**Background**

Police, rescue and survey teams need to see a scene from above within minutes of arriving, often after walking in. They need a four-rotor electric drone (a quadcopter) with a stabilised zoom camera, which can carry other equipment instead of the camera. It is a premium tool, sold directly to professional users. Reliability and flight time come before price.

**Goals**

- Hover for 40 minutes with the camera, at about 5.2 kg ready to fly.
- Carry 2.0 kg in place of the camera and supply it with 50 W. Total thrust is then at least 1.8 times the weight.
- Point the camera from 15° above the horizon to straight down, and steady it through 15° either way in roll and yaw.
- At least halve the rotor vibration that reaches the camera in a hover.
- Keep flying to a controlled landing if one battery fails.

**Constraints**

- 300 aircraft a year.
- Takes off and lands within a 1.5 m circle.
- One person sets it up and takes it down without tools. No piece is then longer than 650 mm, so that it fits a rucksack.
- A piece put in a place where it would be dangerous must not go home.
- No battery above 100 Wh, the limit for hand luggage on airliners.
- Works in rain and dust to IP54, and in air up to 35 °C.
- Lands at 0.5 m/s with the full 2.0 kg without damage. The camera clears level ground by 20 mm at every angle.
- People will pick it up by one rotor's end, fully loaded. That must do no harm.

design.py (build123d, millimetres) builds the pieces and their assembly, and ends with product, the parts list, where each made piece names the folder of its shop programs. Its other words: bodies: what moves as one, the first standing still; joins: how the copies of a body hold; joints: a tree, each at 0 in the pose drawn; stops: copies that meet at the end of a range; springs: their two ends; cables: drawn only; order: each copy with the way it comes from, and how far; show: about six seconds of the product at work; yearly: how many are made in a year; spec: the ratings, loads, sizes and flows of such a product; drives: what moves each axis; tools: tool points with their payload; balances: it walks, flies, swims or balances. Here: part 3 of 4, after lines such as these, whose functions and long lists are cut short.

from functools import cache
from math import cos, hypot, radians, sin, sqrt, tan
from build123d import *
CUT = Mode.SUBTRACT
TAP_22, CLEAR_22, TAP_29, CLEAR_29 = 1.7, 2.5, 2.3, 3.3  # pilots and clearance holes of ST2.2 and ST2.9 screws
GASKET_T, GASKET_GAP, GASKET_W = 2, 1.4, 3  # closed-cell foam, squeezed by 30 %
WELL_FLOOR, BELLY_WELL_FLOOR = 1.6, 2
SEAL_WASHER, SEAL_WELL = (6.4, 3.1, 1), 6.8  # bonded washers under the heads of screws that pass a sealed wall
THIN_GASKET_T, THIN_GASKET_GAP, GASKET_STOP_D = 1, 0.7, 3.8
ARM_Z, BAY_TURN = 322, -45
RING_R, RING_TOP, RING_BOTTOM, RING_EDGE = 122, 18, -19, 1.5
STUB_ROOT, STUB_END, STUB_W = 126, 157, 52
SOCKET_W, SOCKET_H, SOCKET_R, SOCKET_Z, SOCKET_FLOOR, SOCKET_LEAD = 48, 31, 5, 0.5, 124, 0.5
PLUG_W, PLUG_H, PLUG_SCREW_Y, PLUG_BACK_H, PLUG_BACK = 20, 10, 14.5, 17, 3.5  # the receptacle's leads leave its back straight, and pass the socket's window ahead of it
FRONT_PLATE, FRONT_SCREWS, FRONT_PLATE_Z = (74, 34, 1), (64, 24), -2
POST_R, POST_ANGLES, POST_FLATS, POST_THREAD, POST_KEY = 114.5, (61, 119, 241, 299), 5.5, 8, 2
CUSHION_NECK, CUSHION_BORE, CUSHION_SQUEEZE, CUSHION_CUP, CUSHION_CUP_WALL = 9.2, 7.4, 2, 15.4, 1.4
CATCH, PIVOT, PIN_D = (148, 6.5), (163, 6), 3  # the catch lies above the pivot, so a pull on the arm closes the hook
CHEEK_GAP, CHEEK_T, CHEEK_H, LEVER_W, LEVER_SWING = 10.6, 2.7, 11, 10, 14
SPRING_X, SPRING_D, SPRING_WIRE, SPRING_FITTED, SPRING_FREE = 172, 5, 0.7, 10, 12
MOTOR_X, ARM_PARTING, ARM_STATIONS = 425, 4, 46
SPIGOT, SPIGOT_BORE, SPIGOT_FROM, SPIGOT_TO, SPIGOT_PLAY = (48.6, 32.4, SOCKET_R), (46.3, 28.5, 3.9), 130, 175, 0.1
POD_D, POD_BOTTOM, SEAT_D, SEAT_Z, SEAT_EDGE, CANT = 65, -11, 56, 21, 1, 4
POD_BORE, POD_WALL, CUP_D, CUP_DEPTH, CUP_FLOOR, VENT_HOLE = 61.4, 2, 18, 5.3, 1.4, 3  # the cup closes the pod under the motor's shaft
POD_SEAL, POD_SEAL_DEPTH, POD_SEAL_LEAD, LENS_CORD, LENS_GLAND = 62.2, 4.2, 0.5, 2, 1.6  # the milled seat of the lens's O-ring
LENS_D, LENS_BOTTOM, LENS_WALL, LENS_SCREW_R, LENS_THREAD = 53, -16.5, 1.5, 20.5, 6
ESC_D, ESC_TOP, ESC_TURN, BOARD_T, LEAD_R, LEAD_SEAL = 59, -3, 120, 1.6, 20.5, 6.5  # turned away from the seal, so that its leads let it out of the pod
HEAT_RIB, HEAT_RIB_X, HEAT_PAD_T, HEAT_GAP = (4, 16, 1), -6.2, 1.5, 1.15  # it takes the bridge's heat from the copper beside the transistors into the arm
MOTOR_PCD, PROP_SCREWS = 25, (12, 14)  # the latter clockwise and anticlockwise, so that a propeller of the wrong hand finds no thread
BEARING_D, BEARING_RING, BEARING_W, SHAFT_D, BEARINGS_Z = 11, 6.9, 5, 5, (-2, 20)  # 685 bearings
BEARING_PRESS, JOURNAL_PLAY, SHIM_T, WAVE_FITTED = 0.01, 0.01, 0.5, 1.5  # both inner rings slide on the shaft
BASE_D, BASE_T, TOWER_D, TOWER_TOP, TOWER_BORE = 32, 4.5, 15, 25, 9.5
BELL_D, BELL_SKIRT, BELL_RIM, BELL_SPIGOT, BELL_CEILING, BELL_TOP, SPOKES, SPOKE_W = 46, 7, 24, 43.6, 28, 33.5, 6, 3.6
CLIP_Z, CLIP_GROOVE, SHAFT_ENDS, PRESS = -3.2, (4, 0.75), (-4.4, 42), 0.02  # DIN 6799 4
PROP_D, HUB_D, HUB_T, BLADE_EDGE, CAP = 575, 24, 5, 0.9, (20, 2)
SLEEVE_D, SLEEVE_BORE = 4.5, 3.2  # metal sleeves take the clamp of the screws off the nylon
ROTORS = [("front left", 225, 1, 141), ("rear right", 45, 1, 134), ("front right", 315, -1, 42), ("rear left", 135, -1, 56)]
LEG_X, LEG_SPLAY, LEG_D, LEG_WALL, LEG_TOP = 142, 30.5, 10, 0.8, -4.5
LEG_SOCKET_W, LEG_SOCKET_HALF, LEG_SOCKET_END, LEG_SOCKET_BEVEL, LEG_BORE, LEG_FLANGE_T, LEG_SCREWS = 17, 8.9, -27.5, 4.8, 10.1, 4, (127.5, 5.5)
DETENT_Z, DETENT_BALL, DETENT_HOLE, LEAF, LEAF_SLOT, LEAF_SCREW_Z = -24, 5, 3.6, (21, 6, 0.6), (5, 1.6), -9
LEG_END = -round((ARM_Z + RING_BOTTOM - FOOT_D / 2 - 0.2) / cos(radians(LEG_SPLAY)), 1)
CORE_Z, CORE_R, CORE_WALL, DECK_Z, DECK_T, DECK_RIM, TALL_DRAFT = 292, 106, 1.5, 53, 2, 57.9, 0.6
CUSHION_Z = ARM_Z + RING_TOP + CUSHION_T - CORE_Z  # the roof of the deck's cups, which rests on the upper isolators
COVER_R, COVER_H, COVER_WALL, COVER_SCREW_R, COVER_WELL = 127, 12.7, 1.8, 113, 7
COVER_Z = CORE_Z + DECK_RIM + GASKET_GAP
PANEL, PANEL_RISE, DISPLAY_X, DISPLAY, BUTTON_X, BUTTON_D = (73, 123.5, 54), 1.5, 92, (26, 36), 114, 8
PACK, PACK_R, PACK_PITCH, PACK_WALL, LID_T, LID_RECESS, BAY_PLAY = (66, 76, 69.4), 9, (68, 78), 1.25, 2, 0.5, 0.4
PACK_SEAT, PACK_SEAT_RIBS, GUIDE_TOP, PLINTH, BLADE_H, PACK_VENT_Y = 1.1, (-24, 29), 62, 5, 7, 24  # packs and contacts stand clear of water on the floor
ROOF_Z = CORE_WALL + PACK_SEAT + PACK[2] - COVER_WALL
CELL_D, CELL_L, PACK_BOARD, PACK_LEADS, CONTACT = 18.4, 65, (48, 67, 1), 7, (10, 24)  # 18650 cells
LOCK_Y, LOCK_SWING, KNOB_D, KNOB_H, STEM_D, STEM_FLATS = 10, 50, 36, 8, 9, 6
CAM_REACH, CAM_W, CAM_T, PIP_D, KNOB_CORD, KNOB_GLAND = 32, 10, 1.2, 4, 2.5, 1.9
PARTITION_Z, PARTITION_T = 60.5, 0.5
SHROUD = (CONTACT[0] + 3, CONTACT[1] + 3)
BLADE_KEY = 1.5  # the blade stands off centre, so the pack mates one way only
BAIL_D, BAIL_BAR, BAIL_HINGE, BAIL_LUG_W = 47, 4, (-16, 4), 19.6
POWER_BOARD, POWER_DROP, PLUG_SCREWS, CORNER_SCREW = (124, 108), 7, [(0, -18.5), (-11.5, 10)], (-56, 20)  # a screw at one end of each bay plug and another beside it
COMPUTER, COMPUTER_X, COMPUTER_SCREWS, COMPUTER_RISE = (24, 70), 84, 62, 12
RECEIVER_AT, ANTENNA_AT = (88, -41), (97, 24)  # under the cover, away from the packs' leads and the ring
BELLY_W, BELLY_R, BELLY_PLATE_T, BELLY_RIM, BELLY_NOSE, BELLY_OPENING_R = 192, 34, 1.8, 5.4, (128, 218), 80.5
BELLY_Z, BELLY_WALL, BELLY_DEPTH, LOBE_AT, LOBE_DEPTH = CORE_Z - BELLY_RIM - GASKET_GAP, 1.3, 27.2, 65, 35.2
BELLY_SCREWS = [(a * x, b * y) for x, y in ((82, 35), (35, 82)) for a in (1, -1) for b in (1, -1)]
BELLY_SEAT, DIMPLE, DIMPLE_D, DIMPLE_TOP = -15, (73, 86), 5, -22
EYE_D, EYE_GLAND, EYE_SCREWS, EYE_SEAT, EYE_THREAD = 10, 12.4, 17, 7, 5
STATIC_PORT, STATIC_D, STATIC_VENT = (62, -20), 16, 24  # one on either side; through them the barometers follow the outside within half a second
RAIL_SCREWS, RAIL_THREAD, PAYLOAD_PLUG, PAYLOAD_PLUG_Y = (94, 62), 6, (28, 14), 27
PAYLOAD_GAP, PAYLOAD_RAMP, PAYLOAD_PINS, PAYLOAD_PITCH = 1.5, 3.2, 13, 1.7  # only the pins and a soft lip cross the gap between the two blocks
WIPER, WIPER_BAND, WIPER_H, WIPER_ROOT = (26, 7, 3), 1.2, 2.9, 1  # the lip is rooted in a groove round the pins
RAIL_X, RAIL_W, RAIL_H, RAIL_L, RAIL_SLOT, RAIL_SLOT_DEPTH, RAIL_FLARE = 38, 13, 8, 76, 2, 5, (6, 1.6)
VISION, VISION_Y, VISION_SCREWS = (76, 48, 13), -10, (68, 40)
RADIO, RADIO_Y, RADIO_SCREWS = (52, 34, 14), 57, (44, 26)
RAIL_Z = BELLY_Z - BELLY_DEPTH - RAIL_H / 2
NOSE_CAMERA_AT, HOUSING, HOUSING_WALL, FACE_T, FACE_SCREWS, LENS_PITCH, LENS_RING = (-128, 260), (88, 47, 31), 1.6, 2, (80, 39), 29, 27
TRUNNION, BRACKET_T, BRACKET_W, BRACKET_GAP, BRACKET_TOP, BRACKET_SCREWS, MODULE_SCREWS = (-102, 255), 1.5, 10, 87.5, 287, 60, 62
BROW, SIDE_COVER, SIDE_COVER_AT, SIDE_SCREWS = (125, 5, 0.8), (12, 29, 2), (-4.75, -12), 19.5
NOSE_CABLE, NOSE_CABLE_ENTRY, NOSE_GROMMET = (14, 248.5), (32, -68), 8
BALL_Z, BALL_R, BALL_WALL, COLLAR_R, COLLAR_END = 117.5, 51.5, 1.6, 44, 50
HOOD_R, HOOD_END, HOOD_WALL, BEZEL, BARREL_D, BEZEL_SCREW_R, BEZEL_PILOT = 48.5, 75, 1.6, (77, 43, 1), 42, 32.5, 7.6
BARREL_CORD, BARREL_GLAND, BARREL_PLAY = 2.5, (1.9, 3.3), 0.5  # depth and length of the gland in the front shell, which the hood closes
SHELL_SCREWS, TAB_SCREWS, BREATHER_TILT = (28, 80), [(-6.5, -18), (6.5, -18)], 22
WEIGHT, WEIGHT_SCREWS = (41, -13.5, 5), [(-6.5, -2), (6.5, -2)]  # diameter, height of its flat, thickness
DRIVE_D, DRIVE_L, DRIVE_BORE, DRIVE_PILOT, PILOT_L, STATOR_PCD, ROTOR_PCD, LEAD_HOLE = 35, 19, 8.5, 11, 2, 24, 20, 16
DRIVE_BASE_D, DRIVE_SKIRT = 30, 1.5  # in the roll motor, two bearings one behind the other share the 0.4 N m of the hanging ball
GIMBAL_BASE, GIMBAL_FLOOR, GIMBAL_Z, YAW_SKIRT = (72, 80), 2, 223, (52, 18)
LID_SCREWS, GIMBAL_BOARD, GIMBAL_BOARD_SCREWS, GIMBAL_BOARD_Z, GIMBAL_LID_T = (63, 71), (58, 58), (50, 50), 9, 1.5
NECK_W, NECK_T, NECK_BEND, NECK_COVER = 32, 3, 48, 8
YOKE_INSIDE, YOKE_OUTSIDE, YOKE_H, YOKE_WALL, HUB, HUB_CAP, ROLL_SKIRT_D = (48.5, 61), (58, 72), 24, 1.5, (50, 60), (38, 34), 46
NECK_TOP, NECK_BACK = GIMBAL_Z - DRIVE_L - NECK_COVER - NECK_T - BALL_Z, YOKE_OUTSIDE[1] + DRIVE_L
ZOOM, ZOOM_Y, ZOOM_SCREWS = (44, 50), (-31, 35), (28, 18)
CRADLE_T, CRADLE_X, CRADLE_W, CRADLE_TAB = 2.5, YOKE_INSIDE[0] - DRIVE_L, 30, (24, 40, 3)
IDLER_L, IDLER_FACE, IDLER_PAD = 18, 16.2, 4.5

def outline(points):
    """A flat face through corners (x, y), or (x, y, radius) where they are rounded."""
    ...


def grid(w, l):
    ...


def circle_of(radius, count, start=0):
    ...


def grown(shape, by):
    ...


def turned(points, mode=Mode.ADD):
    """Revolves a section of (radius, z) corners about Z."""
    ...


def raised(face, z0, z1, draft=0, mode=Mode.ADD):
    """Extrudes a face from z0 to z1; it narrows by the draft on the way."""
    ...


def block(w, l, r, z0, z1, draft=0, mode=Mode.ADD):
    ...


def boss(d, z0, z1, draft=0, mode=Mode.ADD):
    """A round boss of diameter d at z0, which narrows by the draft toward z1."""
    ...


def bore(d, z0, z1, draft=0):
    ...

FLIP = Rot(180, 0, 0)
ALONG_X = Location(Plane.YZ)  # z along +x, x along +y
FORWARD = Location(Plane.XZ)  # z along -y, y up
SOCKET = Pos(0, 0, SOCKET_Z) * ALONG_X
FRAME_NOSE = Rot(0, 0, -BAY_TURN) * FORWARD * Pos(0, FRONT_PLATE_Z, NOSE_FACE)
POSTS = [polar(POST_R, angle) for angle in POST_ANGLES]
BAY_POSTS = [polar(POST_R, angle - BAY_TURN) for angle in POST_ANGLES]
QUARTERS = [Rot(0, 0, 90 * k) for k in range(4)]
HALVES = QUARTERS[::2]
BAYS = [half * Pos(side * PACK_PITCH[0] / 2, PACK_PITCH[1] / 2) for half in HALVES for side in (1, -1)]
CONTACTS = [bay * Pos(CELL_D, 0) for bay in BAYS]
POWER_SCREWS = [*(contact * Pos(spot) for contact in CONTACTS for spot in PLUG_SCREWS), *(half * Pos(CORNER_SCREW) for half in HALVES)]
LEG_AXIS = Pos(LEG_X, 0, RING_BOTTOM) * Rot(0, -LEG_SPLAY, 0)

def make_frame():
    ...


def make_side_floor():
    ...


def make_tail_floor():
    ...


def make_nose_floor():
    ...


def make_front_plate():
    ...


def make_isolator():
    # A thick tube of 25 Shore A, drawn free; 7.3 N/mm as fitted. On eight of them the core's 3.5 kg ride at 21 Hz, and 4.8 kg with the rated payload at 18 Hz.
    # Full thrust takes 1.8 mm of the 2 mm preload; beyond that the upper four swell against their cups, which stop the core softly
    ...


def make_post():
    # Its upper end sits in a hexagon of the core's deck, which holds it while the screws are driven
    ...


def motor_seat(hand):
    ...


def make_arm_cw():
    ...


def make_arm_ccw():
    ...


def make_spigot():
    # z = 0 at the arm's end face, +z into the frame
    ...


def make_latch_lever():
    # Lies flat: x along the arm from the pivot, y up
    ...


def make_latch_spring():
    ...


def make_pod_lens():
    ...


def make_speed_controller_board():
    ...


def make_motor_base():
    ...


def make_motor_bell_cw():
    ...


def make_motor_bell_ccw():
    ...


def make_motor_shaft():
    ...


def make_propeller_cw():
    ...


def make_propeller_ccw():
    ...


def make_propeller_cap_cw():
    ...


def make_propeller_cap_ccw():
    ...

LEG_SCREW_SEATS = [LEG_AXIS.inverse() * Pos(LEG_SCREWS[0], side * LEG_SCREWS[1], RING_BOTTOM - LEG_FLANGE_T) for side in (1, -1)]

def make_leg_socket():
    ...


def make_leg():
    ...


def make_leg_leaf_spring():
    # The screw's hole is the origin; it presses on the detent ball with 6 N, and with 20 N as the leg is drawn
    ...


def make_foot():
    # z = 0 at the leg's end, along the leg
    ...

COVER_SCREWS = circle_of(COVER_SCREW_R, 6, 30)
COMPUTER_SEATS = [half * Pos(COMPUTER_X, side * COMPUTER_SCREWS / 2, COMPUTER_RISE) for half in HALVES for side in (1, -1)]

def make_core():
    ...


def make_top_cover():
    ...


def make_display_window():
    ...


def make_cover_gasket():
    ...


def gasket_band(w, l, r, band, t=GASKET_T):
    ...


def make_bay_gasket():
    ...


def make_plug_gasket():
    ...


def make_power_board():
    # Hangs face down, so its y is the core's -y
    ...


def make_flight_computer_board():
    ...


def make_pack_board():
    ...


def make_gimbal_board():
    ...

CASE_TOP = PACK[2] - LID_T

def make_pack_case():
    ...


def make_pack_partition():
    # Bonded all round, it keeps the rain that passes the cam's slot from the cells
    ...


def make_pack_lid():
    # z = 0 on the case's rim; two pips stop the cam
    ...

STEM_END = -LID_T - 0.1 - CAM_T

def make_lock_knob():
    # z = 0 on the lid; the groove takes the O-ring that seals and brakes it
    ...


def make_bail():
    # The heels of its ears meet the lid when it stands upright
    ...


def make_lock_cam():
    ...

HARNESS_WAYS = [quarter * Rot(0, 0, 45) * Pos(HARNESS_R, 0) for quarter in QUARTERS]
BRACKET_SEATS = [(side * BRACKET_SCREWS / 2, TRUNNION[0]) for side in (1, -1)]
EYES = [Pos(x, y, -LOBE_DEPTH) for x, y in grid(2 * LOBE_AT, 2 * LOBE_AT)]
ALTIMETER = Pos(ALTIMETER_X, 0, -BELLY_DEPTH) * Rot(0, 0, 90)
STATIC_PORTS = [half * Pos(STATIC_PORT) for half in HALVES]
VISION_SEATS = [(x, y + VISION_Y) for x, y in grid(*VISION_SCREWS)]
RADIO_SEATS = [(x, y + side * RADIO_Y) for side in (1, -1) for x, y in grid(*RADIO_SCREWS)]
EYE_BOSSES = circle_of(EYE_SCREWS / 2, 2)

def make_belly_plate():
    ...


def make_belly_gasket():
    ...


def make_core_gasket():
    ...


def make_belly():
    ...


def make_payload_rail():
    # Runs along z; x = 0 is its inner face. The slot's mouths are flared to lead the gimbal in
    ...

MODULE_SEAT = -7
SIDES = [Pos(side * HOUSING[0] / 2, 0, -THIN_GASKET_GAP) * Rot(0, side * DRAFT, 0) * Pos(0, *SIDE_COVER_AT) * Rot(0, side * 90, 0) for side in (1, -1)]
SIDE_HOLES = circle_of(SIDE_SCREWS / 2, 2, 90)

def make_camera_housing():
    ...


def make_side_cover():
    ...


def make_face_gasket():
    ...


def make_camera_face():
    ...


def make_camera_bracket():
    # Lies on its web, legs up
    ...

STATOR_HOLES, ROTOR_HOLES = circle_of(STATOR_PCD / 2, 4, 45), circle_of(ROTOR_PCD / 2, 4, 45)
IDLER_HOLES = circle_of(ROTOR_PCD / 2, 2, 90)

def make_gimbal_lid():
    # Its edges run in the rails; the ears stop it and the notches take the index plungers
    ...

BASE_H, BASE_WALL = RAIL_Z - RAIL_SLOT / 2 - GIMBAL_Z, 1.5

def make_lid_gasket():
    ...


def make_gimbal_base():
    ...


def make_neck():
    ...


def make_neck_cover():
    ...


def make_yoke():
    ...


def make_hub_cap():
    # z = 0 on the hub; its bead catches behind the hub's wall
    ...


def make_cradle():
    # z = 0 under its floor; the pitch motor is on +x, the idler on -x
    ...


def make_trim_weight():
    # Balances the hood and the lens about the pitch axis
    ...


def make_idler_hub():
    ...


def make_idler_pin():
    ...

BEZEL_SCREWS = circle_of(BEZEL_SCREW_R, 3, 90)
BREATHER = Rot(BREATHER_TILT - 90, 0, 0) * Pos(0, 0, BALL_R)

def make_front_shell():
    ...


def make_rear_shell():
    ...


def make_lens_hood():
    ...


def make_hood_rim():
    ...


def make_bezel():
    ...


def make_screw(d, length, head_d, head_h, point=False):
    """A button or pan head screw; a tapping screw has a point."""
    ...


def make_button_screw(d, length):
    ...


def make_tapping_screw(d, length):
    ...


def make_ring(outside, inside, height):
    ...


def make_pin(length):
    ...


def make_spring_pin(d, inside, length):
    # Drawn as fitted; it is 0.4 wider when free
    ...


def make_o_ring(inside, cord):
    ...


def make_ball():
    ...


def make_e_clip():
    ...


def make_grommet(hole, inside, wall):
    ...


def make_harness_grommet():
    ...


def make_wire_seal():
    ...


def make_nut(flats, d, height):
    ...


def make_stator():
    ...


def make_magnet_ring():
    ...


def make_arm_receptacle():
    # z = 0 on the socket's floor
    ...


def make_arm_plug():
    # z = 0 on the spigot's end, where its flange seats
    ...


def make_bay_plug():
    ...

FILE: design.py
def make_pack_receptacle():
    # Its shroud comes down over the plug's plinth and traps air round the contacts
    roof = PLINTH - PACK_SEAT + 0.3
    with BuildPart() as receptacle:
        block(*SHROUD, 2, 0, PACK_WALL)
        block(SHROUD[0] + 3, SHROUD[1] + 3, 2, PACK_WALL, roof + BLADE_H + 2)
        block(*grown((*CONTACT, 1.2), 0.2), 0, roof, mode=CUT)
        block(*grown((*CONTACT, 1.2), 0.9), 0, 0.7, 45, CUT)
        with Locations((0, BLADE_KEY)):
            block(3.6, CONTACT[1] - 5.4, 0.5, roof, roof + BLADE_H, mode=CUT)
            block(4.8, CONTACT[1] - 4.2, 1.1, roof, roof + 0.6, 45, CUT)
    return receptacle.part


def make_cell_block():
    with BuildPart() as cells:
        with Locations(FORWARD):
            with Locations([(i * CELL_D, (k + 0.5) * CELL_D) for i in (-1, 0, 1) for k in range(3) if (i, k) != (1, 0)]):
                boss(CELL_D - 0.2, -CELL_L / 2, CELL_L / 2)
            with Locations((0, 1.5 * CELL_D)):
                for side in (1, -1):
                    block(2.8 * CELL_D, 3 * CELL_D, 3, side * CELL_L / 2, side * (CELL_L / 2 + 1))
    return cells.part


def make_module(w, l, h):
    with BuildPart() as module:
        block(w, l, 1, 0, h)
    return module.part


def make_radio():
    with BuildPart() as radio:
        block(*RADIO[:2], 1.5, 0, RADIO[2])
        with Locations(grid(*RADIO_SCREWS)):
            bore(2.5, 0, 6)
    return radio.part


def make_vision_computer():
    with BuildPart() as computer:
        block(*VISION[:2], 2, 0, 6)
        block(VISION_SCREWS[0] - 7, VISION[1] - 2, 1, 6, 8)
        with Locations(circle_of(15, 2)):
            block(27, VISION[1] - 6, 1, 8, VISION[2])
        with Locations(grid(*VISION_SCREWS)):
            bore(2.5, 0, 6)
    return computer.part


def make_eye(body):
    # Looks down through its own window; z = 0 on the belly's outside
    with BuildPart() as eye:
        boss(EYE_D, 0.3, EYE_SEAT)
        boss(EYE_GLAND - 0.4, BELLY_WALL + 2, EYE_SEAT)
        block(EYE_SCREWS + 5, 12.6, 2, EYE_SEAT, EYE_SEAT + 1.6)
        block(12, 12, 1, EYE_SEAT + 1.6, EYE_SEAT + body)
        with Locations(EYE_BOSSES):
            Hole(CLEAR_22 / 2)
    return eye.part


def make_front_module():
    with BuildPart() as module:
        block(MODULE_SCREWS + 6, 26, 2, MODULE_SEAT, MODULE_SEAT - 1.6)
        block(50, 26, 2, MODULE_SEAT, MODULE_SEAT - 10)
        thermal, daylight = [(4.4, 1.2), (0, 1.2)], [(4.4, 0.5), (2, 1.2, 5), (0, 1.2)]
        for spot, glass in zip(circle_of(LENS_PITCH / 2, 2), (thermal, daylight)):
            with Locations(spot):
                turned([(0, MODULE_SEAT), (6.9, MODULE_SEAT), (6.9, FACE_T + 0.8), (5.6, FACE_T + 0.8), *glass])
        with Locations(circle_of(MODULE_SCREWS / 2, 2)):
            Hole(CLEAR_22 / 2)
    return module.part


def make_thumb_screw():
    with BuildPart() as screw:
        turned([(0, -6), (1.5, -6), (1.5, 0), (5, 0), (5, 13, 1), (0, 13)])
    return screw.part


def make_index_plunger():
    with BuildPart() as plunger:
        turned([(0, -11), (1.25, -11, 0.4), (1.25, -7.5), (2.5, -7.5), (2.5, 0), (3.5, 0), (3.5, 2), (2, 2), (2, 5), (3.5, 7), (3.5, 11, 1), (0, 11)])
    return plunger.part


def contact_block(nose):
    """z = 0 behind the sheet that its nose passes."""
    with BuildPart() as body:
        block(PAYLOAD_PLUG[0] + 6, PAYLOAD_PLUG[1] + 4, 1, 0, 4)
        block(*PAYLOAD_PLUG, 1, 0, -nose)
    return body.part


def make_spring_contacts():
    # Flush with the belly. The pins are drawn pushed in by 1 mm, half their stroke; they stand in one row, so that each wipes only its own pad
    tip = -BELLY_WALL - PAYLOAD_GAP
    with BuildPart() as contacts:
        add(contact_block(BELLY_WALL))
        with Locations(up(-BELLY_WALL)):
            add(gasket_band(*WIPER, WIPER_BAND, WIPER_ROOT), mode=CUT)
        with GridLocations(PAYLOAD_PITCH, 0, PAYLOAD_PINS, 1):
            turned([(0, -BELLY_WALL), (0.5, -BELLY_WALL), (0.5, tip, 0.35), (0, tip)])
    return contacts.part


def make_contact_pads():
    # Its ramps lift the pins and the lip as the gimbal slides home
    nose, half = (RAIL_H + RAIL_SLOT) / 2 - PAYLOAD_GAP, PAYLOAD_PLUG[1] / 2
    with BuildPart() as pads:
        add(contact_block(nose))
        with Locations([turn * ALONG_X for turn in HALVES]):
            raised(outline([(half, -GIMBAL_LID_T), (half, -nose), (half - PAYLOAD_RAMP, -nose)]), -PAYLOAD_PLUG[0], PAYLOAD_PLUG[0], mode=CUT)
    return pads.part


def make_heat_pad():
    with BuildPart() as pad:
        block(*HEAT_RIB[:2], 0, 0, HEAT_PAD_T)
    return pad.part


def make_plug_in(d, depth, head_d, head_h):
    """A push button or a breather: a shank with a domed head."""
    with BuildPart() as plug:
        turned([(0, -depth), (d / 2, -depth), (d / 2, 0), (head_d / 2, 0), (head_d / 2, head_h, head_h * 0.6), (0, head_h)])
    return plug.part


def make_drive_stator():
    with BuildPart() as stator:
        boss(DRIVE_BASE_D, 0, 8)
        Hole(DRIVE_PILOT / 2 + 0.03)
        with Locations(STATOR_HOLES):
            bore(2.5, 0, 7)
    return stator.part


def make_drive_rotor():
    with BuildPart() as rotor:
        boss(DRIVE_D, DRIVE_SKIRT, DRIVE_L)
        bore(DRIVE_BASE_D + 0.6, DRIVE_SKIRT, 8.3)
        boss(DRIVE_PILOT, 0.5, DRIVE_L + PILOT_L)
        Hole(DRIVE_BORE / 2)
        with Locations(ROTOR_HOLES):
            bore(2.5, DRIVE_L, DRIVE_L - 7)
    return rotor.part


def make_zoom_camera():
    nose = COLLAR_END + HOOD_WALL + 0.4
    with BuildPart() as camera:
        with Locations(FORWARD):
            block(*ZOOM, 3, -ZOOM_Y[1], -ZOOM_Y[0])
            turned([(0, -ZOOM_Y[0]), (BARREL_D / 2, -ZOOM_Y[0]), (BARREL_D / 2, nose, 1.5), (19, nose), (17, nose - 4), (13, nose - 4), (11, nose - 8), (8, nose - 8), (8, nose - 6.5), (6, nose - 6.5),
                    (5, nose - 9), (0, nose - 8)])
        with Locations(grid(*ZOOM_SCREWS)):
            bore(2.5, -ZOOM[1] / 2, 5 - ZOOM[1] / 2)
    return camera.part


# ---------------------------------------------------------------- places

def up(z):
    return Pos(0, 0, z)


def spread(places, spots, then=Pos()):
    return [place * Pos(spot) * then for place in places for spot in spots]


RING = up(ARM_Z) * Rot(0, 0, BAY_TURN)
ARMS = [up(ARM_Z) * Rot(0, 0, azimuth) for _, azimuth, _, _ in ROTORS]
PODS = [arm * Pos(MOTOR_X, 0) for arm in ARMS]
SEATS = [arm * motor_seat(hand) for arm, (_, _, hand, _) in zip(ARMS, ROTORS)]
BLADES = [seat * Rot(0, 0, blades - azimuth) for seat, (_, azimuth, _, blades) in zip(SEATS, ROTORS)]
PROP_SEATS = [seat for blades, screws in zip((BLADES[:2], BLADES[2:]), PROP_SCREWS) for seat in spread(blades, circle_of(screws / 2, 2, 90), up(BELL_TOP))]
RECEPTACLES = [arm * SOCKET * up(SOCKET_FLOOR) * Rot(0, 0, 90 - 90 * hand) for arm, (_, _, hand, _) in zip(ARMS, ROTORS)]
CONTROLLERS = [pod * Rot(0, 0, ESC_TURN * hand) for pod, (_, _, hand, _) in zip(PODS, ROTORS)]
LATCHES = [arm * Pos(PIVOT[0], 0, RING_TOP + PIVOT[1]) * FORWARD for arm in ARMS]
LEGS = [arm * LEG_AXIS for arm in ARMS]
LEAVES = [leg * Location(Plane((LEG_SOCKET_HALF, 0, LEAF_SCREW_Z), x_dir=(0, 0, -1), z_dir=(1, 0, 0))) for leg in LEGS]
CUSHION_SEATS = [*spread([up(ARM_Z + RING_TOP)], POSTS), *spread([up(ARM_Z + RING_BOTTOM)], POSTS, FLIP)]
CORE = up(CORE_Z) * Rot(0, 0, BAY_TURN)
COVER = up(COVER_Z) * Rot(0, 0, BAY_TURN)
ROOF = CORE * up(ROOF_Z)
PANEL_TOP = COVER * up(COVER_H + PANEL_RISE)
PACKS = [CORE * bay * up(CORE_WALL + PACK_SEAT) for bay in BAYS]
LOCKS = [pack * Pos(0, LOCK_Y, PACK[2]) for pack in PACKS]
BAIL_PINS = [lock * Pos(0, *BAIL_HINGE) * ALONG_X for lock in LOCKS]
BELLY = up(BELLY_Z)
LENS_SEATS = spread(PODS, circle_of(LENS_SCREW_R, 3), up(ESC_TOP - BOARD_T - WELL_FLOOR) * FLIP)
COVER_SEATS = spread([COVER], COVER_SCREWS, up(COVER_WELL + WELL_FLOOR))
BELLY_SEATS = spread([BELLY], BELLY_SCREWS, up(BELLY_SEAT - BELLY_WELL_FLOOR) * FLIP)
DOWN_EYES = [BELLY * eye for eye in (*EYES, ALTIMETER)]
UNDERSIDE = BELLY * up(-BELLY_DEPTH)
FLOOR = UNDERSIDE * up(BELLY_WALL)
RAILS = [half * Pos(RAIL_X, 0, RAIL_Z) * FORWARD for half in HALVES]
NOSE = Pos(0, *NOSE_CAMERA_AT) * FORWARD

TRUNNIONS = [half * Pos(0, side * TRUNNION[0], TRUNNION[1]) * ALONG_X for half, side in zip(HALVES, (1, -1))]
GIMBAL_LID = up(GIMBAL_Z + BASE_H)
BALL = up(BALL_Z)
SIGHT = BALL * FORWARD
RIGHT, LEFT = (BALL * half * ALONG_X for half in HALVES)
DRIVES = [up(GIMBAL_Z) * FLIP, SIGHT * up(-NECK_BACK), RIGHT * up(YOKE_INSIDE[0]) * FLIP]
BEARINGS = [*(seat * up(z) for seat in SEATS for z in BEARINGS_Z), LEFT * up(CRADLE_X + IDLER_L - BEARING_W)]
PIN_L, BAIL_PIN_L, WASHER_T = CHEEK_GAP + 2 * CHEEK_T, 32, 0.8
GASKET_MIDDLE, THIN_GASKET_MIDDLE = (GASKET_GAP + GASKET_T) / 2, (THIN_GASKET_GAP + THIN_GASKET_T) / 2  # gaskets and isolators are drawn free, the loose ones centred in their gaps

if __name__ == "__main__":
    def at(places, piece):
        return [piece.moved(place) for place in places]

    m25x6, m25x8, m25x16, m3x8, m3x12 = (make_button_screw(*size) for size in ((2.5, 6), (2.5, 8), (2.5, 16), (3, 8), (3, 12)))
    st22x6, st22x9, st29x9 = (make_tapping_screw(*size) for size in ((2.2, 6.5), (2.2, 9.5), (2.9, 9.5)))
    assembly = Compound(children=[
        RING * make_frame(),  # Frame-1
        *at([RING * half * up(RING_BOTTOM) for half in HALVES], make_side_floor()),  # Side floor
        RING * up(RING_BOTTOM) * make_tail_floor(),  # Tail floor-1
        RING * up(RING_BOTTOM) * make_nose_floor(),  # Nose floor-1
        RING * FRAME_NOSE * make_front_plate(),  # Front plate-1
        *at(spread([RING * FRAME_NOSE], grid(*FRONT_SCREWS), up(FRONT_PLATE[2])), m25x6),  # Front plate screw
        *at([arm * Pos(CATCH[0], 0, RING_TOP + CATCH[1]) * FORWARD * up(-PIN_L / 2) for arm in ARMS], make_pin(PIN_L)),  # Catch pin
        *at(RECEPTACLES, make_arm_receptacle()),  # Arm receptacle
        *at(spread(RECEPTACLES, circle_of(PLUG_SCREW_Y, 2), up(2)), m25x6),  # Receptacle screw
        *at(LEGS, make_leg_socket()),  # Leg socket
        *at([leg * seat * FLIP for leg in LEGS for seat in LEG_SCREW_SEATS], m3x8),  # Leg socket screw
        *at([leg * up(LEG_TOP) * FLIP for leg in LEGS], m3x8),  # Leg bore screw
        *at(LEGS, make_leg()),  # Leg
        *at([leg * up(LEG_END) for leg in LEGS], make_foot()),  # Foot
        *at([leg * Pos(LEG_D / 2 + sqrt(DETENT_BALL ** 2 - DETENT_HOLE ** 2) / 2, 0, DETENT_Z) for leg in LEGS], make_ball()),  # Detent ball
        *at(LEAVES, make_leg_leaf_spring()),  # Leg leaf spring
        *at([leaf * up(LEAF[2]) for leaf in LEAVES], make_screw(2, 6, 4, 1.6)),  # Leaf screw
        *at(ARMS[:2], make_arm_cw()),  # Arm CW
        *at(ARMS[2:], make_arm_ccw()),  # Arm CCW
        *at([arm * SOCKET * up(STUB_END) * FLIP for arm in ARMS], make_spigot()),  # Spigot
        *at([receptacle * up(SPIGOT_FROM - SOCKET_FLOOR) for receptacle in RECEPTACLES], make_arm_plug()),  # Arm plug
        *at(LATCHES, make_latch_lever()),  # Latch lever
        *at([latch * up(-PIN_L / 2) for latch in LATCHES], make_pin(PIN_L)),  # Latch pin
        *at([arm * Pos(SPRING_X, 0, RING_TOP) for arm in ARMS], make_latch_spring()),  # Latch spring
        *at([*(pod * up(LENS_BOTTOM + LENS_WALL) for pod in PODS), *(pack * Pos(CELL_D, PACK_VENT_Y, PACK_WALL) for pack in PACKS)], make_ring(10, 0, 0.4)),  # Vent
        *at(spread(SEATS, circle_of(MOTOR_PCD / 2, 4, 45), up(-POD_WALL) * FLIP), make_button_screw(3, 6)),  # Motor screw
        *at([seat * Pos(-LEAD_R, 0) for seat in SEATS], make_wire_seal()),  # Motor grommet
        *at([controller * up(ESC_TOP - BOARD_T) for controller in CONTROLLERS], make_speed_controller_board()),  # Speed controller board
        *at([controller * Pos(HEAT_RIB_X, 0, ESC_TOP) for controller in CONTROLLERS], make_heat_pad()),  # Heat pad
        *at(PODS, make_pod_lens()),  # Pod lens
        *at([pod * up(POD_BOTTOM + (LENS_WALL + POD_SEAL_DEPTH) / 2) for pod in PODS], make_o_ring(POD_SEAL - 2 * LENS_GLAND, LENS_CORD)),  # Lens O-ring
        *at([*LENS_SEATS, *COVER_SEATS, *BELLY_SEATS], make_ring(*SEAL_WASHER)),  # Sealing washer
        *at([seat * up(SEAL_WASHER[2]) for seat in LENS_SEATS], m25x8),  # Lens screw
        *at(SEATS, make_motor_base()),  # Motor base
        *at(SEATS, make_stator()),  # Stator
        *at(BEARINGS, make_ring(BEARING_D, BEARING_RING + 0.4, BEARING_W)),  # Bearing outer ring
        *at(BEARINGS, make_ring(BEARING_RING, SHAFT_D, BEARING_W)),  # Bearing inner ring
        *at(BLADES, make_motor_shaft()),  # Motor shaft
        *at(BLADES[:2], make_motor_bell_cw()),  # Motor bell CW
        *at(BLADES[2:], make_motor_bell_ccw()),  # Motor bell CCW
        *at(BLADES, make_magnet_ring()),  # Magnet ring
        *at([blade * up(TOWER_TOP) for blade in BLADES], make_ring(BEARING_RING, SHAFT_D + 0.1, WAVE_FITTED)),  # Wave washer
        *at([blade * up(BEARINGS_Z[0] - SHIM_T) for blade in BLADES], make_ring(BEARING_RING, SHAFT_D + 0.1, SHIM_T)),  # Shim
        *at([blade * up(CLIP_Z) for blade in BLADES], make_e_clip()),  # E-clip
        *at([blade * up(BELL_TOP + HUB_T / 2) for blade in BLADES[:2]], make_propeller_cw()),  # Propeller CW
        *at([blade * up(BELL_TOP + HUB_T / 2) for blade in BLADES[2:]], make_propeller_ccw()),  # Propeller CCW
        *at([blade * up(BELL_TOP + HUB_T) for blade in BLADES[:2]], make_propeller_cap_cw()),  # Propeller cap CW
        *at([blade * up(BELL_TOP + HUB_T) for blade in BLADES[2:]], make_propeller_cap_ccw()),  # Propeller cap CCW
        *at(PROP_SEATS, make_spring_pin(SLEEVE_D, SLEEVE_BORE, HUB_T)),  # Hub sleeve
        *at([seat * up(HUB_T + CAP[1]) for seat in PROP_SEATS], m3x12),  # Propeller screw
        *at([seat * up(-CUSHION_SQUEEZE / 2) for seat in CUSHION_SEATS], make_isolator()),  # Isolator
        *at(spread([CORE], BAY_POSTS), make_post()),  # Post
        *at([*spread([up(CORE_Z + CUSHION_Z + DECK_T + POST_KEY)], POSTS), *spread([up(CORE_Z - BELLY_PLATE_T)], POSTS, FLIP)], m3x8),  # Post screw
        CORE * make_core(),  # Core-1
        COVER * up(-GASKET_MIDDLE) * make_cover_gasket(),  # Cover gasket-1
        ROOF * up(-GASKET_T) * make_bay_gasket(),  # Bay gasket-1
        COVER * make_top_cover(),  # Top cover-1
        *at([seat * up(SEAL_WASHER[2]) for seat in COVER_SEATS], st29x9),  # Cover screw
        PANEL_TOP * Pos(DISPLAY_X, 0, -1) * make_display_window(),  # Display window-1
        PANEL_TOP * Pos(DISPLAY_X, 0, -COVER_WALL) * FLIP * make_module(DISPLAY[0] + 2, DISPLAY[1] + 2, 4),  # Display-1
        PANEL_TOP * Pos(BUTTON_X, 0) * make_plug_in(BUTTON_D, 6, BUTTON_D + 2, 1.2),  # Stop button-1
        PANEL_TOP * Pos(BUTTON_X, 0, -COVER_WALL) * FLIP * make_nut(10, BUTTON_D, 2),  # Button nut-1
        *at([ROOF * half * Pos(RECEIVER_AT) * FLIP for half in HALVES], make_module(18, 18, 6)),  # Satellite receiver
        *at([ROOF * quarter * Pos(ANTENNA_AT[0], side * ANTENNA_AT[1]) * FLIP for quarter in QUARTERS[1::2] for side in (1, -1)], make_module(8, 40, 1)),  # Antenna
        *at([FLOOR * half * Pos(0, RADIO_Y) for half in HALVES], make_radio()),  # Radio
        *at(spread([UNDERSIDE], RADIO_SEATS, FLIP), m25x6),  # Radio screw
        *at([CORE * half * Pos(COMPUTER_X, 0, COMPUTER_RISE) * HALVES[1] for half in HALVES], make_flight_computer_board()),  # Flight computer board
        *at([CORE * seat * up(BOARD_T) for seat in COMPUTER_SEATS], st22x6),  # Flight computer screw
        CORE * up(-POWER_DROP) * FLIP * make_power_board(),  # Power board-1
        *at([CORE * screw * up(-POWER_DROP - BOARD_T) * FLIP for screw in POWER_SCREWS], st22x6),  # Power board screw
        *at([CORE * contact for contact in CONTACTS], make_bay_plug()),  # Bay plug
        *at([CORE * contact * up(-GASKET_MIDDLE) for contact in CONTACTS], make_plug_gasket()),  # Plug gasket
        *at(PACKS, make_pack_case()),  # Pack case
        *at([pack * Pos(CELL_D, 0) for pack in PACKS], make_pack_receptacle()),  # Pack receptacle
        *at([pack * up(PACK_WALL) for pack in PACKS], make_cell_block()),  # Cell block
        *at([pack * up(PACK_WALL + 3 * CELL_D) for pack in PACKS], make_pack_board()),  # Pack board
        *at([pack * up(PARTITION_Z) for pack in PACKS], make_pack_partition()),  # Pack partition
        *at([pack * up(CASE_TOP) for pack in PACKS], make_pack_lid()),  # Pack lid
        *at(LOCKS, make_lock_knob()),  # Lock knob
        *at([lock * up(KNOB_GLAND / 2) for lock in LOCKS], make_o_ring(STEM_D, KNOB_CORD)),  # Knob O-ring
        *at([lock * up(STEM_END) for lock in LOCKS], make_lock_cam()),  # Lock cam
        *at([lock * up(STEM_END - WASHER_T) for lock in LOCKS], make_ring(9, 3.2, WASHER_T)),  # Cam washer
        *at([lock * up(STEM_END - WASHER_T) * FLIP for lock in LOCKS], st29x9),  # Cam screw
        *at(LOCKS, make_bail()),  # Bail
        *at([pin * up(-BAIL_PIN_L / 2) for pin in BAIL_PINS], make_spring_pin(PIN_D, PIN_D - 1.2, BAIL_PIN_L)),  # Bail pin
        up(CORE_Z) * make_belly_plate(),  # Belly plate-1
        up(CORE_Z - GASKET_MIDDLE) * make_core_gasket(),  # Core gasket-1
        *at([up(CORE_Z) * slot for slot in HARNESS_WAYS], make_harness_grommet()),  # Harness grommet
        BELLY * up(GASKET_GAP - GASKET_MIDDLE) * make_belly_gasket(),  # Belly gasket-1
        BELLY * make_belly(),  # Belly-1
        *at([seat * up(SEAL_WASHER[2]) for seat in BELLY_SEATS], st29x9),  # Belly screw
        *at(DOWN_EYES[:4], make_eye(5)),  # Downward camera
        DOWN_EYES[4] * make_eye(7),  # Laser altimeter-1
        *at([eye * up(BELLY_WALL + 1) for eye in DOWN_EYES], make_o_ring(EYE_D, 1.5)),  # Sensor O-ring
        *at(spread(DOWN_EYES, EYE_BOSSES, up(EYE_SEAT + 1.6)), make_screw(2, 5, 4, 1.6)),  # Sensor screw
        FLOOR * Pos(0, VISION_Y) * make_vision_computer(),  # Vision computer-1
        *at(spread([UNDERSIDE], VISION_SEATS, FLIP), m25x6),  # Vision screw
        *at([FLOOR * port for port in STATIC_PORTS], make_ring(STATIC_VENT, 0, 0.4)),  # Static vent
        FLOOR * Pos(0, PAYLOAD_PLUG_Y) * make_spring_contacts(),  # Payload spring contacts-1
        UNDERSIDE * Pos(0, PAYLOAD_PLUG_Y, WIPER_ROOT) * FLIP * gasket_band(*WIPER, WIPER_BAND, WIPER_H),  # Contact seal-1
        GIMBAL_LID * Pos(0, PAYLOAD_PLUG_Y) * FLIP * make_contact_pads(),  # Payload contact pads-1
        *at(RAILS, make_payload_rail()),  # Payload rail
        *at(spread([up(RAIL_Z - RAIL_H / 2)], grid(*RAIL_SCREWS), FLIP), m3x12),  # Rail screw
        *at([rail * ALONG_X * up(RAIL_W) for rail in RAILS], make_index_plunger()),  # Index plunger
        Pos(0, TRUNNION[0], BRACKET_TOP) * FLIP * make_camera_bracket(),  # Camera bracket-1
        *at(spread([up(BRACKET_TOP - BRACKET_T)], BRACKET_SEATS, FLIP), st22x6),  # Bracket screw
        NOSE * make_camera_housing(),  # Camera housing-1
        NOSE * Pos(NOSE_CABLE[0], NOSE_CABLE[1] - NOSE_CAMERA_AT[1], HOUSING_WALL - HOUSING[2]) * make_grommet(NOSE_GROMMET, 1.9, HOUSING_WALL),  # Camera grommet-1
        FLOOR * Pos(NOSE_CABLE_ENTRY) * make_grommet(NOSE_GROMMET, 1.9, BELLY_WALL),  # Belly grommet-1
        *at([NOSE * side for side in SIDES], make_side_cover()),  # Side cover
        *at(spread([NOSE * side for side in SIDES], SIDE_HOLES, up(SIDE_COVER[2])), st22x6),  # Side cover screw
        NOSE * up(-THIN_GASKET_MIDDLE) * make_face_gasket(),  # Face gasket-1
        NOSE * make_camera_face(),  # Camera face-1
        NOSE * make_front_module(),  # Front camera-1
        *at(spread([NOSE], circle_of(MODULE_SCREWS / 2, 2), up(MODULE_SEAT - 1.6) * FLIP), st22x6),  # Module screw
        *at(spread([NOSE], grid(*FACE_SCREWS), up(FACE_T)), st22x6),  # Face screw
        *at([trunnion * up(HOUSING[0] / 2 - 0.5) for trunnion in TRUNNIONS], make_ring(4, 3, -4)),  # Insert
        *at([trunnion * up(BRACKET_GAP / 2 + BRACKET_T) for trunnion in TRUNNIONS], make_thumb_screw()),  # Thumb screw
        GIMBAL_LID * make_gimbal_lid(),  # Gimbal lid-1
        *at(spread([GIMBAL_LID], grid(*LID_SCREWS), up(GIMBAL_LID_T)), st22x6),  # Gimbal lid screw
        GIMBAL_LID * up(-THIN_GASKET_MIDDLE) * make_lid_gasket(),  # Lid gasket-1
        up(GIMBAL_Z) * make_gimbal_base(),  # Gimbal base-1
        up(GIMBAL_Z + GIMBAL_BOARD_Z) * make_gimbal_board(),  # Gimbal board-1
        *at(spread([up(GIMBAL_Z + GIMBAL_BOARD_Z + BOARD_T)], grid(*GIMBAL_BOARD_SCREWS)), st22x6),  # Gimbal board screw
        *at(DRIVES, make_drive_stator()),  # Gimbal stator
        *at(DRIVES, make_drive_rotor()),  # Gimbal rotor
        *at([*spread(DRIVES[::2], STATOR_HOLES, up(-2) * FLIP), *spread(DRIVES[1:2], ROTOR_HOLES, up(DRIVE_L + 2)), *spread(DRIVES[2:], ROTOR_HOLES, up(DRIVE_L + CRADLE_T))], m25x6),  # Drive screw
        *at([*spread(DRIVES[:1], ROTOR_HOLES, up(DRIVE_L + NECK_COVER + NECK_T)), *spread(DRIVES[1:2], STATOR_HOLES, up(-NECK_COVER - NECK_T) * FLIP)], m25x16),  # Neck screw
        BALL * make_neck(),  # Neck-1
        BALL * make_neck_cover(),  # Neck cover-1
        BALL * make_yoke(),  # Yoke-1
        *at([side * up(HUB[1]) for side in (RIGHT, LEFT)], make_hub_cap()),  # Hub cap
        LEFT * up(YOKE_INSIDE[0] + IDLER_PAD) * make_idler_pin(),  # Idler pin-1
        *at(spread([LEFT], circle_of(STATOR_PCD / 2, 2), up(YOKE_INSIDE[0] + IDLER_PAD + 2)), st22x6),  # Idler pin screw
        LEFT * up(CRADLE_X) * make_idler_hub(),  # Idler hub-1
        *at(spread([LEFT], IDLER_HOLES, up(CRADLE_X + IDLER_FACE)), make_button_screw(2.5, 20)),  # Idler hub screw
        BALL * up(-ZOOM[1] / 2 - CRADLE_T) * make_cradle(),  # Cradle-1
        BALL * make_zoom_camera(),  # Zoom camera-1
        *at(spread([BALL], grid(*ZOOM_SCREWS), up(-ZOOM[1] / 2 - CRADLE_T) * FLIP), m25x6),  # Cradle screw
        *at(spread([SIGHT], TAB_SCREWS, up(-CRADLE_TAB[1] - WELL_FLOOR) * FLIP), make_button_screw(2.5, 4)),  # Tab screw
        SIGHT * up(-CRADLE_TAB[1] - WEIGHT[2]) * make_trim_weight(),  # Trim weight-1
        *at(spread([SIGHT], WEIGHT_SCREWS, up(-CRADLE_TAB[1] - WEIGHT[2]) * FLIP), m25x8),  # Weight screw
        SIGHT * make_rear_shell(),  # Rear shell-1
        SIGHT * make_front_shell(),  # Front shell-1
        *at(spread([SIGHT], grid(*SHELL_SCREWS), up(-WELL_FLOOR) * FLIP), st22x9),  # Shell screw
        SIGHT * BREATHER * make_plug_in(3.9, 3, 6.5, 1.5),  # Breather-1
        SIGHT * up(COLLAR_END) * make_lens_hood(),  # Lens hood-1
        SIGHT * up(HOOD_END) * make_hood_rim(),  # Hood rim-1
        SIGHT * up(COLLAR_END - BARREL_GLAND[1] / 2) * make_o_ring(BARREL_D - 1, BARREL_CORD),  # Barrel O-ring-1
        SIGHT * up(COLLAR_END + HOOD_WALL) * make_bezel(),  # Bezel-1
        *at(spread([SIGHT], BEZEL_SCREWS, up(COLLAR_END + HOOD_WALL + BEZEL[2])), st22x9),  # Bezel screw
    ])


# ---------------------------------------------------------------- product

def where(place, *point):
    return [round(v, 3) for v in (place * Pos(point or (0, 0, 0))).position]


def way(place, *direction):
    return [round(v, 5) for v in ((place * Pos(direction or (0, 0, 1))).position - place.position).normalized()]


def some(name, first, last=None):
    return [f"{name}-{k}" for k in range(first, (last or first) + 1)]


def share(name, k, count):
    """The k-th set of that many copies."""
    return some(name, (k - 1) * count + 1, k * count)


def made(name, material, finish, **more):
    return {name: {"folder": name.lower().replace(" ", "_"), "material": material, "finish": finish, **more}}


def bought(name, what, finish=None, grams=None, **more):
    return {name: {"bought": what, **({"finish": finish} if finish else {}), **({"grams": grams} if grams else {}), **more}}


def screws(what, finish, *names):
    # Machine screws carry a locking patch; those in the walls of pods, belly and gimbal also a sealing coat under the head
    return {name: {"bought": what, "finish": finish} for name in names}


def thread(d, start, end, male=False):
    return {"male": male, "d": d, "pitch": {2: 0.4, 2.5: 0.45, 3: 0.5, 5: 0.8, 8: 0.75}[d], "from": list(start), "to": list(end)}


def put(copies, place=Pos(), direction=(0, 0, 1), travel=30):
    return {"put": [copies] if isinstance(copies, str) else copies, "from": way(place, *direction), "travel": travel}


def group(name, first, *steps):
    return {"group": name, "steps": [{"put": [first] if isinstance(first, str) else first}, *steps]}


def cable(d, finish, *points):
    return {"d": d, "finish": finish, "through": [[body, where(place, *point), way(place, *direction)] for body, place, point, direction in points]}


def lead(d, finish, place, *points, body="airframe"):
    return cable(d, finish, *((body, place, *point) for point in points))


def slack(x, y, z, r, drift):
    """A turn of spare length in a falling lead, so that the cover can be lifted and unplugged; a negative radius turns toward -y."""
    return [((x, y, z), ZM), ((x + drift / 4, y + r, z - abs(r)), (0, r, 0)), ((x + drift / 2, y + 2 * r, z), ZP), ((x + 3 * drift / 4, y + r, z + abs(r)), (0, -r, 0)),
            ((x + drift, y, z - 1), ZM)]


def feed(place, apart, *points):
    # A supply's two cores, side by side; the signal pairs that run with them are left out
    return [lead(1.6, colour, place * Pos(Vector(apart) * side), *points) for side, colour in ((0.8, "red rubber"), (-0.8, "black rubber"))]


XP, XM, YP, YM, ZP, ZM = (1, 0, 0), (-1, 0, 0), (0, 1, 0), (0, -1, 0), (0, 0, 1), (0, 0, -1)
WORLD, FOUR = Pos(), (1, 2, 3, 4)
AL, SHEET, CAST, NYLON, COVERS = "aluminium 6061-T6", "aluminium 5052-H32", "aluminium A356", "PA6-GF30", "PC-ABS"
CARBON, BLACK, ANODISED, WHITE, GREY, BRIGHT, DARK = "#2b2b2d paint", "#1b1b1c plastic", "#19191a anodised aluminium", "#e9eaea plastic", "#50555c paint", "stainless steel", "blackened steel"
RED, PAINTED = "#a8323c plastic", "#1e1e20 paint"
ROTOR_MOTOR = "frameless brushless outrunner motor 40 x 13, 24 slots, 22 poles, 215 rpm/V, 33 V, 26 A peak"
PIN_BLOCK = "sealed block of 13 ball-nosed spring pins, 2 mm stroke, 3 A each, with a moulded-on wiper lip of low-friction silicone"
GIMBAL_MOTOR = "gimbal motor 35 x 19, brushless, splash-proof, 12 V 1 A, 8.5 mm hollow shaft on two sealed bearings, 14 bit magnetic absolute encoder, lead with a latching plug 7 x 4"
HANDS = ["CW-1", "CW-2", "CCW-1", "CCW-2"]
ARM_PARTS = ["Spigot", "Arm plug", "Latch pin", "Latch spring", "Vent", "Motor grommet", "Speed controller board", "Heat pad", "Pod lens", "Lens O-ring", "Motor base", "Stator"]
RING_FLOORS = [*some("Side floor", 1, 2), "Tail floor-1", "Nose floor-1"]
PACK_PARTS = ["Pack case", "Pack receptacle", "Cell block", "Pack board", "Pack partition", "Pack lid"]

pieces = {
    **made("Frame", CAST, PAINTED), **made("Side floor", AL, PAINTED), **made("Tail floor", AL, PAINTED), **made("Nose floor", AL, PAINTED),
    **made("Front plate", SHEET, ANODISED), **made("Isolator", "silicone", "black rubber"), **made("Post", AL, "aluminium"),
    **made("Leg socket", AL, ANODISED), **made("Leg", "aluminium 7075-T6", ANODISED), **made("Foot", "rubber EPDM", "black rubber"),
    **made("Leg leaf spring", "stainless spring steel 301", BRIGHT, flexible=True),
    **made("Arm CW", CAST, CARBON), **made("Arm CCW", CAST, CARBON), **made("Spigot", AL, ANODISED), **made("Latch lever", AL, ANODISED),
    **made("Latch spring", "stainless steel 304", BRIGHT), **made("Pod lens", "PC", "clear"),
    **made("Motor base", AL, ANODISED), **made("Motor bell CW", AL, ANODISED), **made("Motor bell CCW", AL, ANODISED), **made("Motor shaft", "stainless steel 420", BRIGHT),
    **made("Propeller CW", NYLON, "#3a3a3d plastic"), **made("Propeller CCW", NYLON, "#3a3a3d plastic"), **made("Propeller cap CW", SHEET, ANODISED), **made("Propeller cap CCW", SHEET, ANODISED),
    **made("Core", COVERS, WHITE), **made("Top cover", COVERS, WHITE), **made("Display window", "acrylic", "clear"),
    **made("Cover gasket", "foam", RED), **made("Belly gasket", "foam", RED), **made("Core gasket", "foam", RED), **made("Bay gasket", "foam", RED), **made("Plug gasket", "foam", RED),
    **made("Face gasket", "foam", BLACK), **made("Lid gasket", "foam", BLACK),
    **made("Pack case", COVERS + " V0", "#d5d7d8 plastic"), **made("Pack lid", COVERS + " V0", WHITE), **made("Lock knob", "PA12", "#b4b4b2 plastic"), **made("Bail", "PA12", BLACK),
    **made("Pack partition", "PC", "clear"), **made("Lock cam", "stainless spring steel 301", BRIGHT), **made("Belly plate", COVERS, "#a9abad plastic"), **made("Belly", CAST, GREY),
    **made("Payload rail", "aluminium 6063-T6", ANODISED), **made("Side cover", SHEET, ANODISED),
    **made("Camera bracket", SHEET, ANODISED), **made("Camera housing", COVERS, BLACK), **made("Camera face", COVERS, BLACK),
    **made("Gimbal lid", SHEET, "aluminium"), **made("Gimbal base", COVERS, WHITE), **made("Neck", SHEET, "#8c1118 anodised aluminium"), **made("Neck cover", "PA12", WHITE),
    **made("Yoke", "PA12", WHITE), **made("Hub cap", "rubber EPDM", "black rubber"), **made("Idler pin", AL, "aluminium"), **made("Idler hub", AL, "aluminium"), **made("Cradle", SHEET, "aluminium"),
    **made("Rear shell", COVERS, WHITE), **made("Front shell", COVERS, WHITE), **made("Lens hood", COVERS, WHITE), **made("Hood rim", "rubber EPDM", "black rubber"),
    **made("Bezel", SHEET, ANODISED), **made("Trim weight", "brass C260", "brass"),
    **{name: {"folder": name.lower().replace(" ", "_"), "material": "FR4", "finish": "#1f6b3a plastic"}
       for name in ("Speed controller board", "Flight computer board", "Power board", "Pack board", "Gimbal board")},
    **bought("Stator", ROTOR_MOTOR, "copper", 78), **bought("Magnet ring", ROTOR_MOTOR, DARK, 41),
    **bought("Bearing outer ring", "BEARING 685"), **bought("Bearing inner ring", "BEARING 685"), **bought("E-clip", "DIN6799 4"),
    **bought("Wave washer", "wave spring washer 5.1 x 6.9 of three turns, 2.5 free, 6 N at 1.5, stainless", BRIGHT, 0.05), **bought("Shim", "stainless shim ring 5.1 x 6.9 x 0.5", BRIGHT),
    **bought("Heat pad", "self-adhesive insulating silicone gap pad 16 x 4 x 1.5, 6 W/mK", "grey rubber", 0.3, material="silicone"),
    **bought("Catch pin", f"ISO2338 3x{PIN_L:g}", BRIGHT), **bought("Latch pin", f"ISO2338 3x{PIN_L:g}", BRIGHT),
    **bought("Hub sleeve", "slotted spring compression limiter for M3, 4.5 x 3.2 x 5, stainless", BRIGHT, 0.3),

    **bought("Bail pin", f"slotted spring pin ISO 8752 3 x {BAIL_PIN_L}", BRIGHT, 1.1),
    **bought("Detent ball", "BALL 5", BRIGHT), **bought("Lens O-ring", "ORING 59x2"), **bought("Knob O-ring", "ORING 9x2.5"), **bought("Sensor O-ring", "ORING 10x1.5"),
    **bought("Cam washer", "washer ISO 7093 M3", BRIGHT, 0.3), **bought("Insert", "INSERT M3x4"),
    **bought("Motor grommet", "rubber wire seal 6.5 x 2, three ways", "black rubber", 0.2, material="rubber"),
    **bought("Camera grommet", "split rubber grommet 8 x 1.6", "black rubber", 0.3, material="rubber"), **bought("Belly grommet", "split rubber grommet 8 x 1.3", "black rubber", 0.3, material="rubber"),
    **bought("Harness grommet", "split oblong rubber grommet 13 x 7 x 1.8, three ways", "black rubber", 0.3, material="rubber"),
    **bought("Arm receptacle", "sealed blind-mate receptacle with guide pin and rear leads, 2 x 30 A and 5 signals", BLACK, 7),
    **bought("Arm plug", "sealed blind-mate plug, contacts floating 0.5 mm, 2 x 30 A and 5 signals", BLACK, 8),
    **bought("Bay plug", "keyed battery blade connector, 2 x 30 A and 3 signals, of which one mates in the last 1.5 mm", BLACK, 4),
    **bought("Pack receptacle", "keyed, sealed battery receptacle, contacts floating 0.5 mm, 2 x 30 A and 3 signals", BLACK, 5),
    # Power cells: 3.5 W of heat a pack in a hover and 7 W with the rated payload; on a day of 35 C a sealed pack lands at 50 and 55 C
    **bought("Cell block", "welded block of 8 lithium-ion power cells 18650 in series, 30 A and 20 milliohm DC a cell, 28.8 V 3.12 Ah 90 Wh, with sense tabs and thermistor", "#3f7fb5 plastic", 385),
    **bought("Display", "OLED status display 1.3 inch, 3.3 V", BLACK, 5), **bought("Button nut", "thin nut M8 x 0.75", BRIGHT, 0.6, threads=[thread(8, (0, 0, 0), (0, 0, 2))]),
    **bought("Stop button", "sealed latching push button M8 x 0.75, IP67", "#c9cacb plastic", 2, threads=[thread(8, (0, 0, 0), (0, 0, -6), True)]),
    **bought("Satellite receiver", "GNSS receiver with 18 mm patch antenna and compass, 5 V", "#c9b48a plastic", 8), **bought("Antenna", "adhesive antenna 40 x 8, 900 MHz and 5.8 GHz", BLACK, 1),
    **bought("Radio", "2 x 2 MIMO radio module, 12 V 4 W", "aluminium", 28, threads=[thread(2.5, (x, y, 0), (x, y, 6)) for x, y in grid(*RADIO_SCREWS)]),
    **bought("Vision computer", "vision computer, two GPU modules on a heat spreader, 12 V 12 W", "#24402e plastic", 75,
             threads=[thread(2.5, (x, y, 0), (x, y, 6)) for x, y in grid(*VISION_SCREWS)]),
    **bought("Downward camera", "sealed global-shutter camera module with window, 5 V", BLACK, 5), **bought("Laser altimeter", "sealed laser range finder with window, 5 V", BLACK, 7),
    **bought("Front camera", "daylight and thermal camera module with sealed lenses, 5 V", "#0e0e12 plastic", 32),
    **bought("Vent", "adhesive ePTFE vent 10 mm", WHITE, 0.1), **bought("Static vent", "adhesive high-flow ePTFE vent 24 mm on a backing mesh, 14 l/min a cm2 at 70 mbar", BLACK, 0.2),
    **bought("Payload spring contacts", PIN_BLOCK, BLACK, 3), **bought("Contact seal", PIN_BLOCK, "black rubber", 0.2, material="silicone"),
    **bought("Payload contact pads", "sealed, ramped block of 13 contact pads, 3 A each", BLACK, 3), **bought("Breather", "breather plug 4 mm, IP67", BLACK, 0.3),
    **bought("Index plunger", "index plunger M5 with 2.5 mm pin and rest position", DARK, 4, threads=[thread(5, (0, 0, 0), (0, 0, -7.5), True)]),
    **bought("Thumb screw", "thumb screw M3 x 6 with 10 mm head", ANODISED, 3, threads=[thread(3, (0, 0, 0), (0, 0, -6), True)]),
    **bought("Gimbal stator", GIMBAL_MOTOR, ANODISED, 24, threads=[thread(2.5, (x, y, 0), (x, y, 7)) for x, y in STATOR_HOLES]),
    **bought("Gimbal rotor", GIMBAL_MOTOR, ANODISED, 21, threads=[thread(2.5, (x, y, DRIVE_L), (x, y, DRIVE_L - 7)) for x, y in ROTOR_HOLES]),
    **bought("Zoom camera", "30 x zoom block camera with sealed front glass and inertial sensor, 12 V 4 W, lead with two latching plugs, 3 and 5 pins", "#101012 plastic", 190,
             threads=[thread(2.5, (x, y, -ZOOM[1] / 2), (x, y, 5 - ZOOM[1] / 2)) for x, y in grid(*ZOOM_SCREWS)]),
    **bought("Barrel O-ring", "ORING 41x2.5"), **bought("Sealing washer", "bonded sealing washer 3.1 x 6.4 x 1, stainless with EPDM lip", BRIGHT, 0.15),
    **screws("ISO7380 M2.5x4", BRIGHT, "Tab screw"), **screws("ISO7380 M2.5x6", BRIGHT, "Front plate screw", "Receptacle screw", "Vision screw", "Radio screw", "Drive screw", "Cradle screw"),
    **screws("ISO7380 M2.5x8", BRIGHT, "Lens screw", "Weight screw"), **screws("ISO7380 M2.5x16", BRIGHT, "Neck screw"), **screws("ISO7380 M2.5x20", BRIGHT, "Idler hub screw"),
    **screws("ISO7380 M3x6", BRIGHT, "Motor screw"), **screws("ISO7380 M3x8", BRIGHT, "Leg socket screw", "Leg bore screw", "Post screw"),
    **screws("ISO7380 M3x12", BRIGHT, "Propeller screw", "Rail screw"), **screws("ISO7045 M2x5", BRIGHT, "Sensor screw"), **screws("ISO7045 M2x6", BRIGHT, "Leaf screw"),
    **screws("TAPPING 2.2x6.5", BRIGHT, "Flight computer screw", "Power board screw", "Bracket screw", "Module screw", "Face screw", "Side cover screw", "Gimbal lid screw",
             "Gimbal board screw", "Idler pin screw"),
    **screws("TAPPING 2.2x9.5", BRIGHT, "Shell screw"), **screws("TAPPING 2.2x9.5", DARK, "Bezel screw"), **screws("TAPPING 2.9x9.5", BRIGHT, "Cover screw", "Cam screw", "Belly screw"),
}

bodies = {
    "airframe": ["Frame-1"],
    "neck": ["Gimbal rotor-1", "Neck-1", "Neck cover-1", "Gimbal stator-2", *some("Neck screw", 1, 8)],
    "yoke": ["Gimbal rotor-2", "Yoke-1", "Gimbal stator-3", *some("Drive screw", 5, 12), *some("Hub cap", 1, 2), "Idler pin-1", *some("Idler pin screw", 1, 2), "Bearing inner ring-9"],
    "ball": ["Gimbal rotor-3", *some("Drive screw", 13, 16), "Cradle-1", "Zoom camera-1", *some("Cradle screw", 1, 4), "Idler hub-1", *some("Idler hub screw", 1, 2), "Bearing outer ring-9",
             "Trim weight-1", *some("Weight screw", 1, 2), *some("Tab screw", 1, 2), "Rear shell-1", "Front shell-1", *some("Shell screw", 1, 4), "Breather-1",
             "Lens hood-1", "Hood rim-1", "Barrel O-ring-1", "Bezel-1", *some("Bezel screw", 1, 3)],
}
joints, stops, springs, drives = [], [], [], []
joins = [["Idler pin-1", "Bearing inner ring-9", "press"], ["Lens hood-1", "Hood rim-1", "glue"], ["Front shell-1", "Breather-1", "glue"],
         ["Belly-1", "Payload spring contacts-1", "glue"], ["Gimbal lid-1", "Payload contact pads-1", "glue"], *(["Belly-1", vent, "glue"] for vent in some("Static vent", 1, 2)),
         *(["Frame-1", floor, "weld"] for floor in RING_FLOORS), ["Front shell-1", "Rear shell-1", "glue"],
         *([shell, hub, "glue"] for shell in ("Front shell-1", "Rear shell-1") for hub in ("Gimbal rotor-3", "Idler hub-1")),
         *(["Yoke-1", cap, "snap"] for cap in some("Hub cap", 1, 2)), *(["Camera housing-1", insert, "press"] for insert in some("Insert", 1, 2)),
         *(["Top cover-1", part, "glue"] for part in ("Display window-1", "Display-1", "Bay gasket-1", *some("Satellite receiver", 1, 2), *some("Antenna", 1, 4)))]
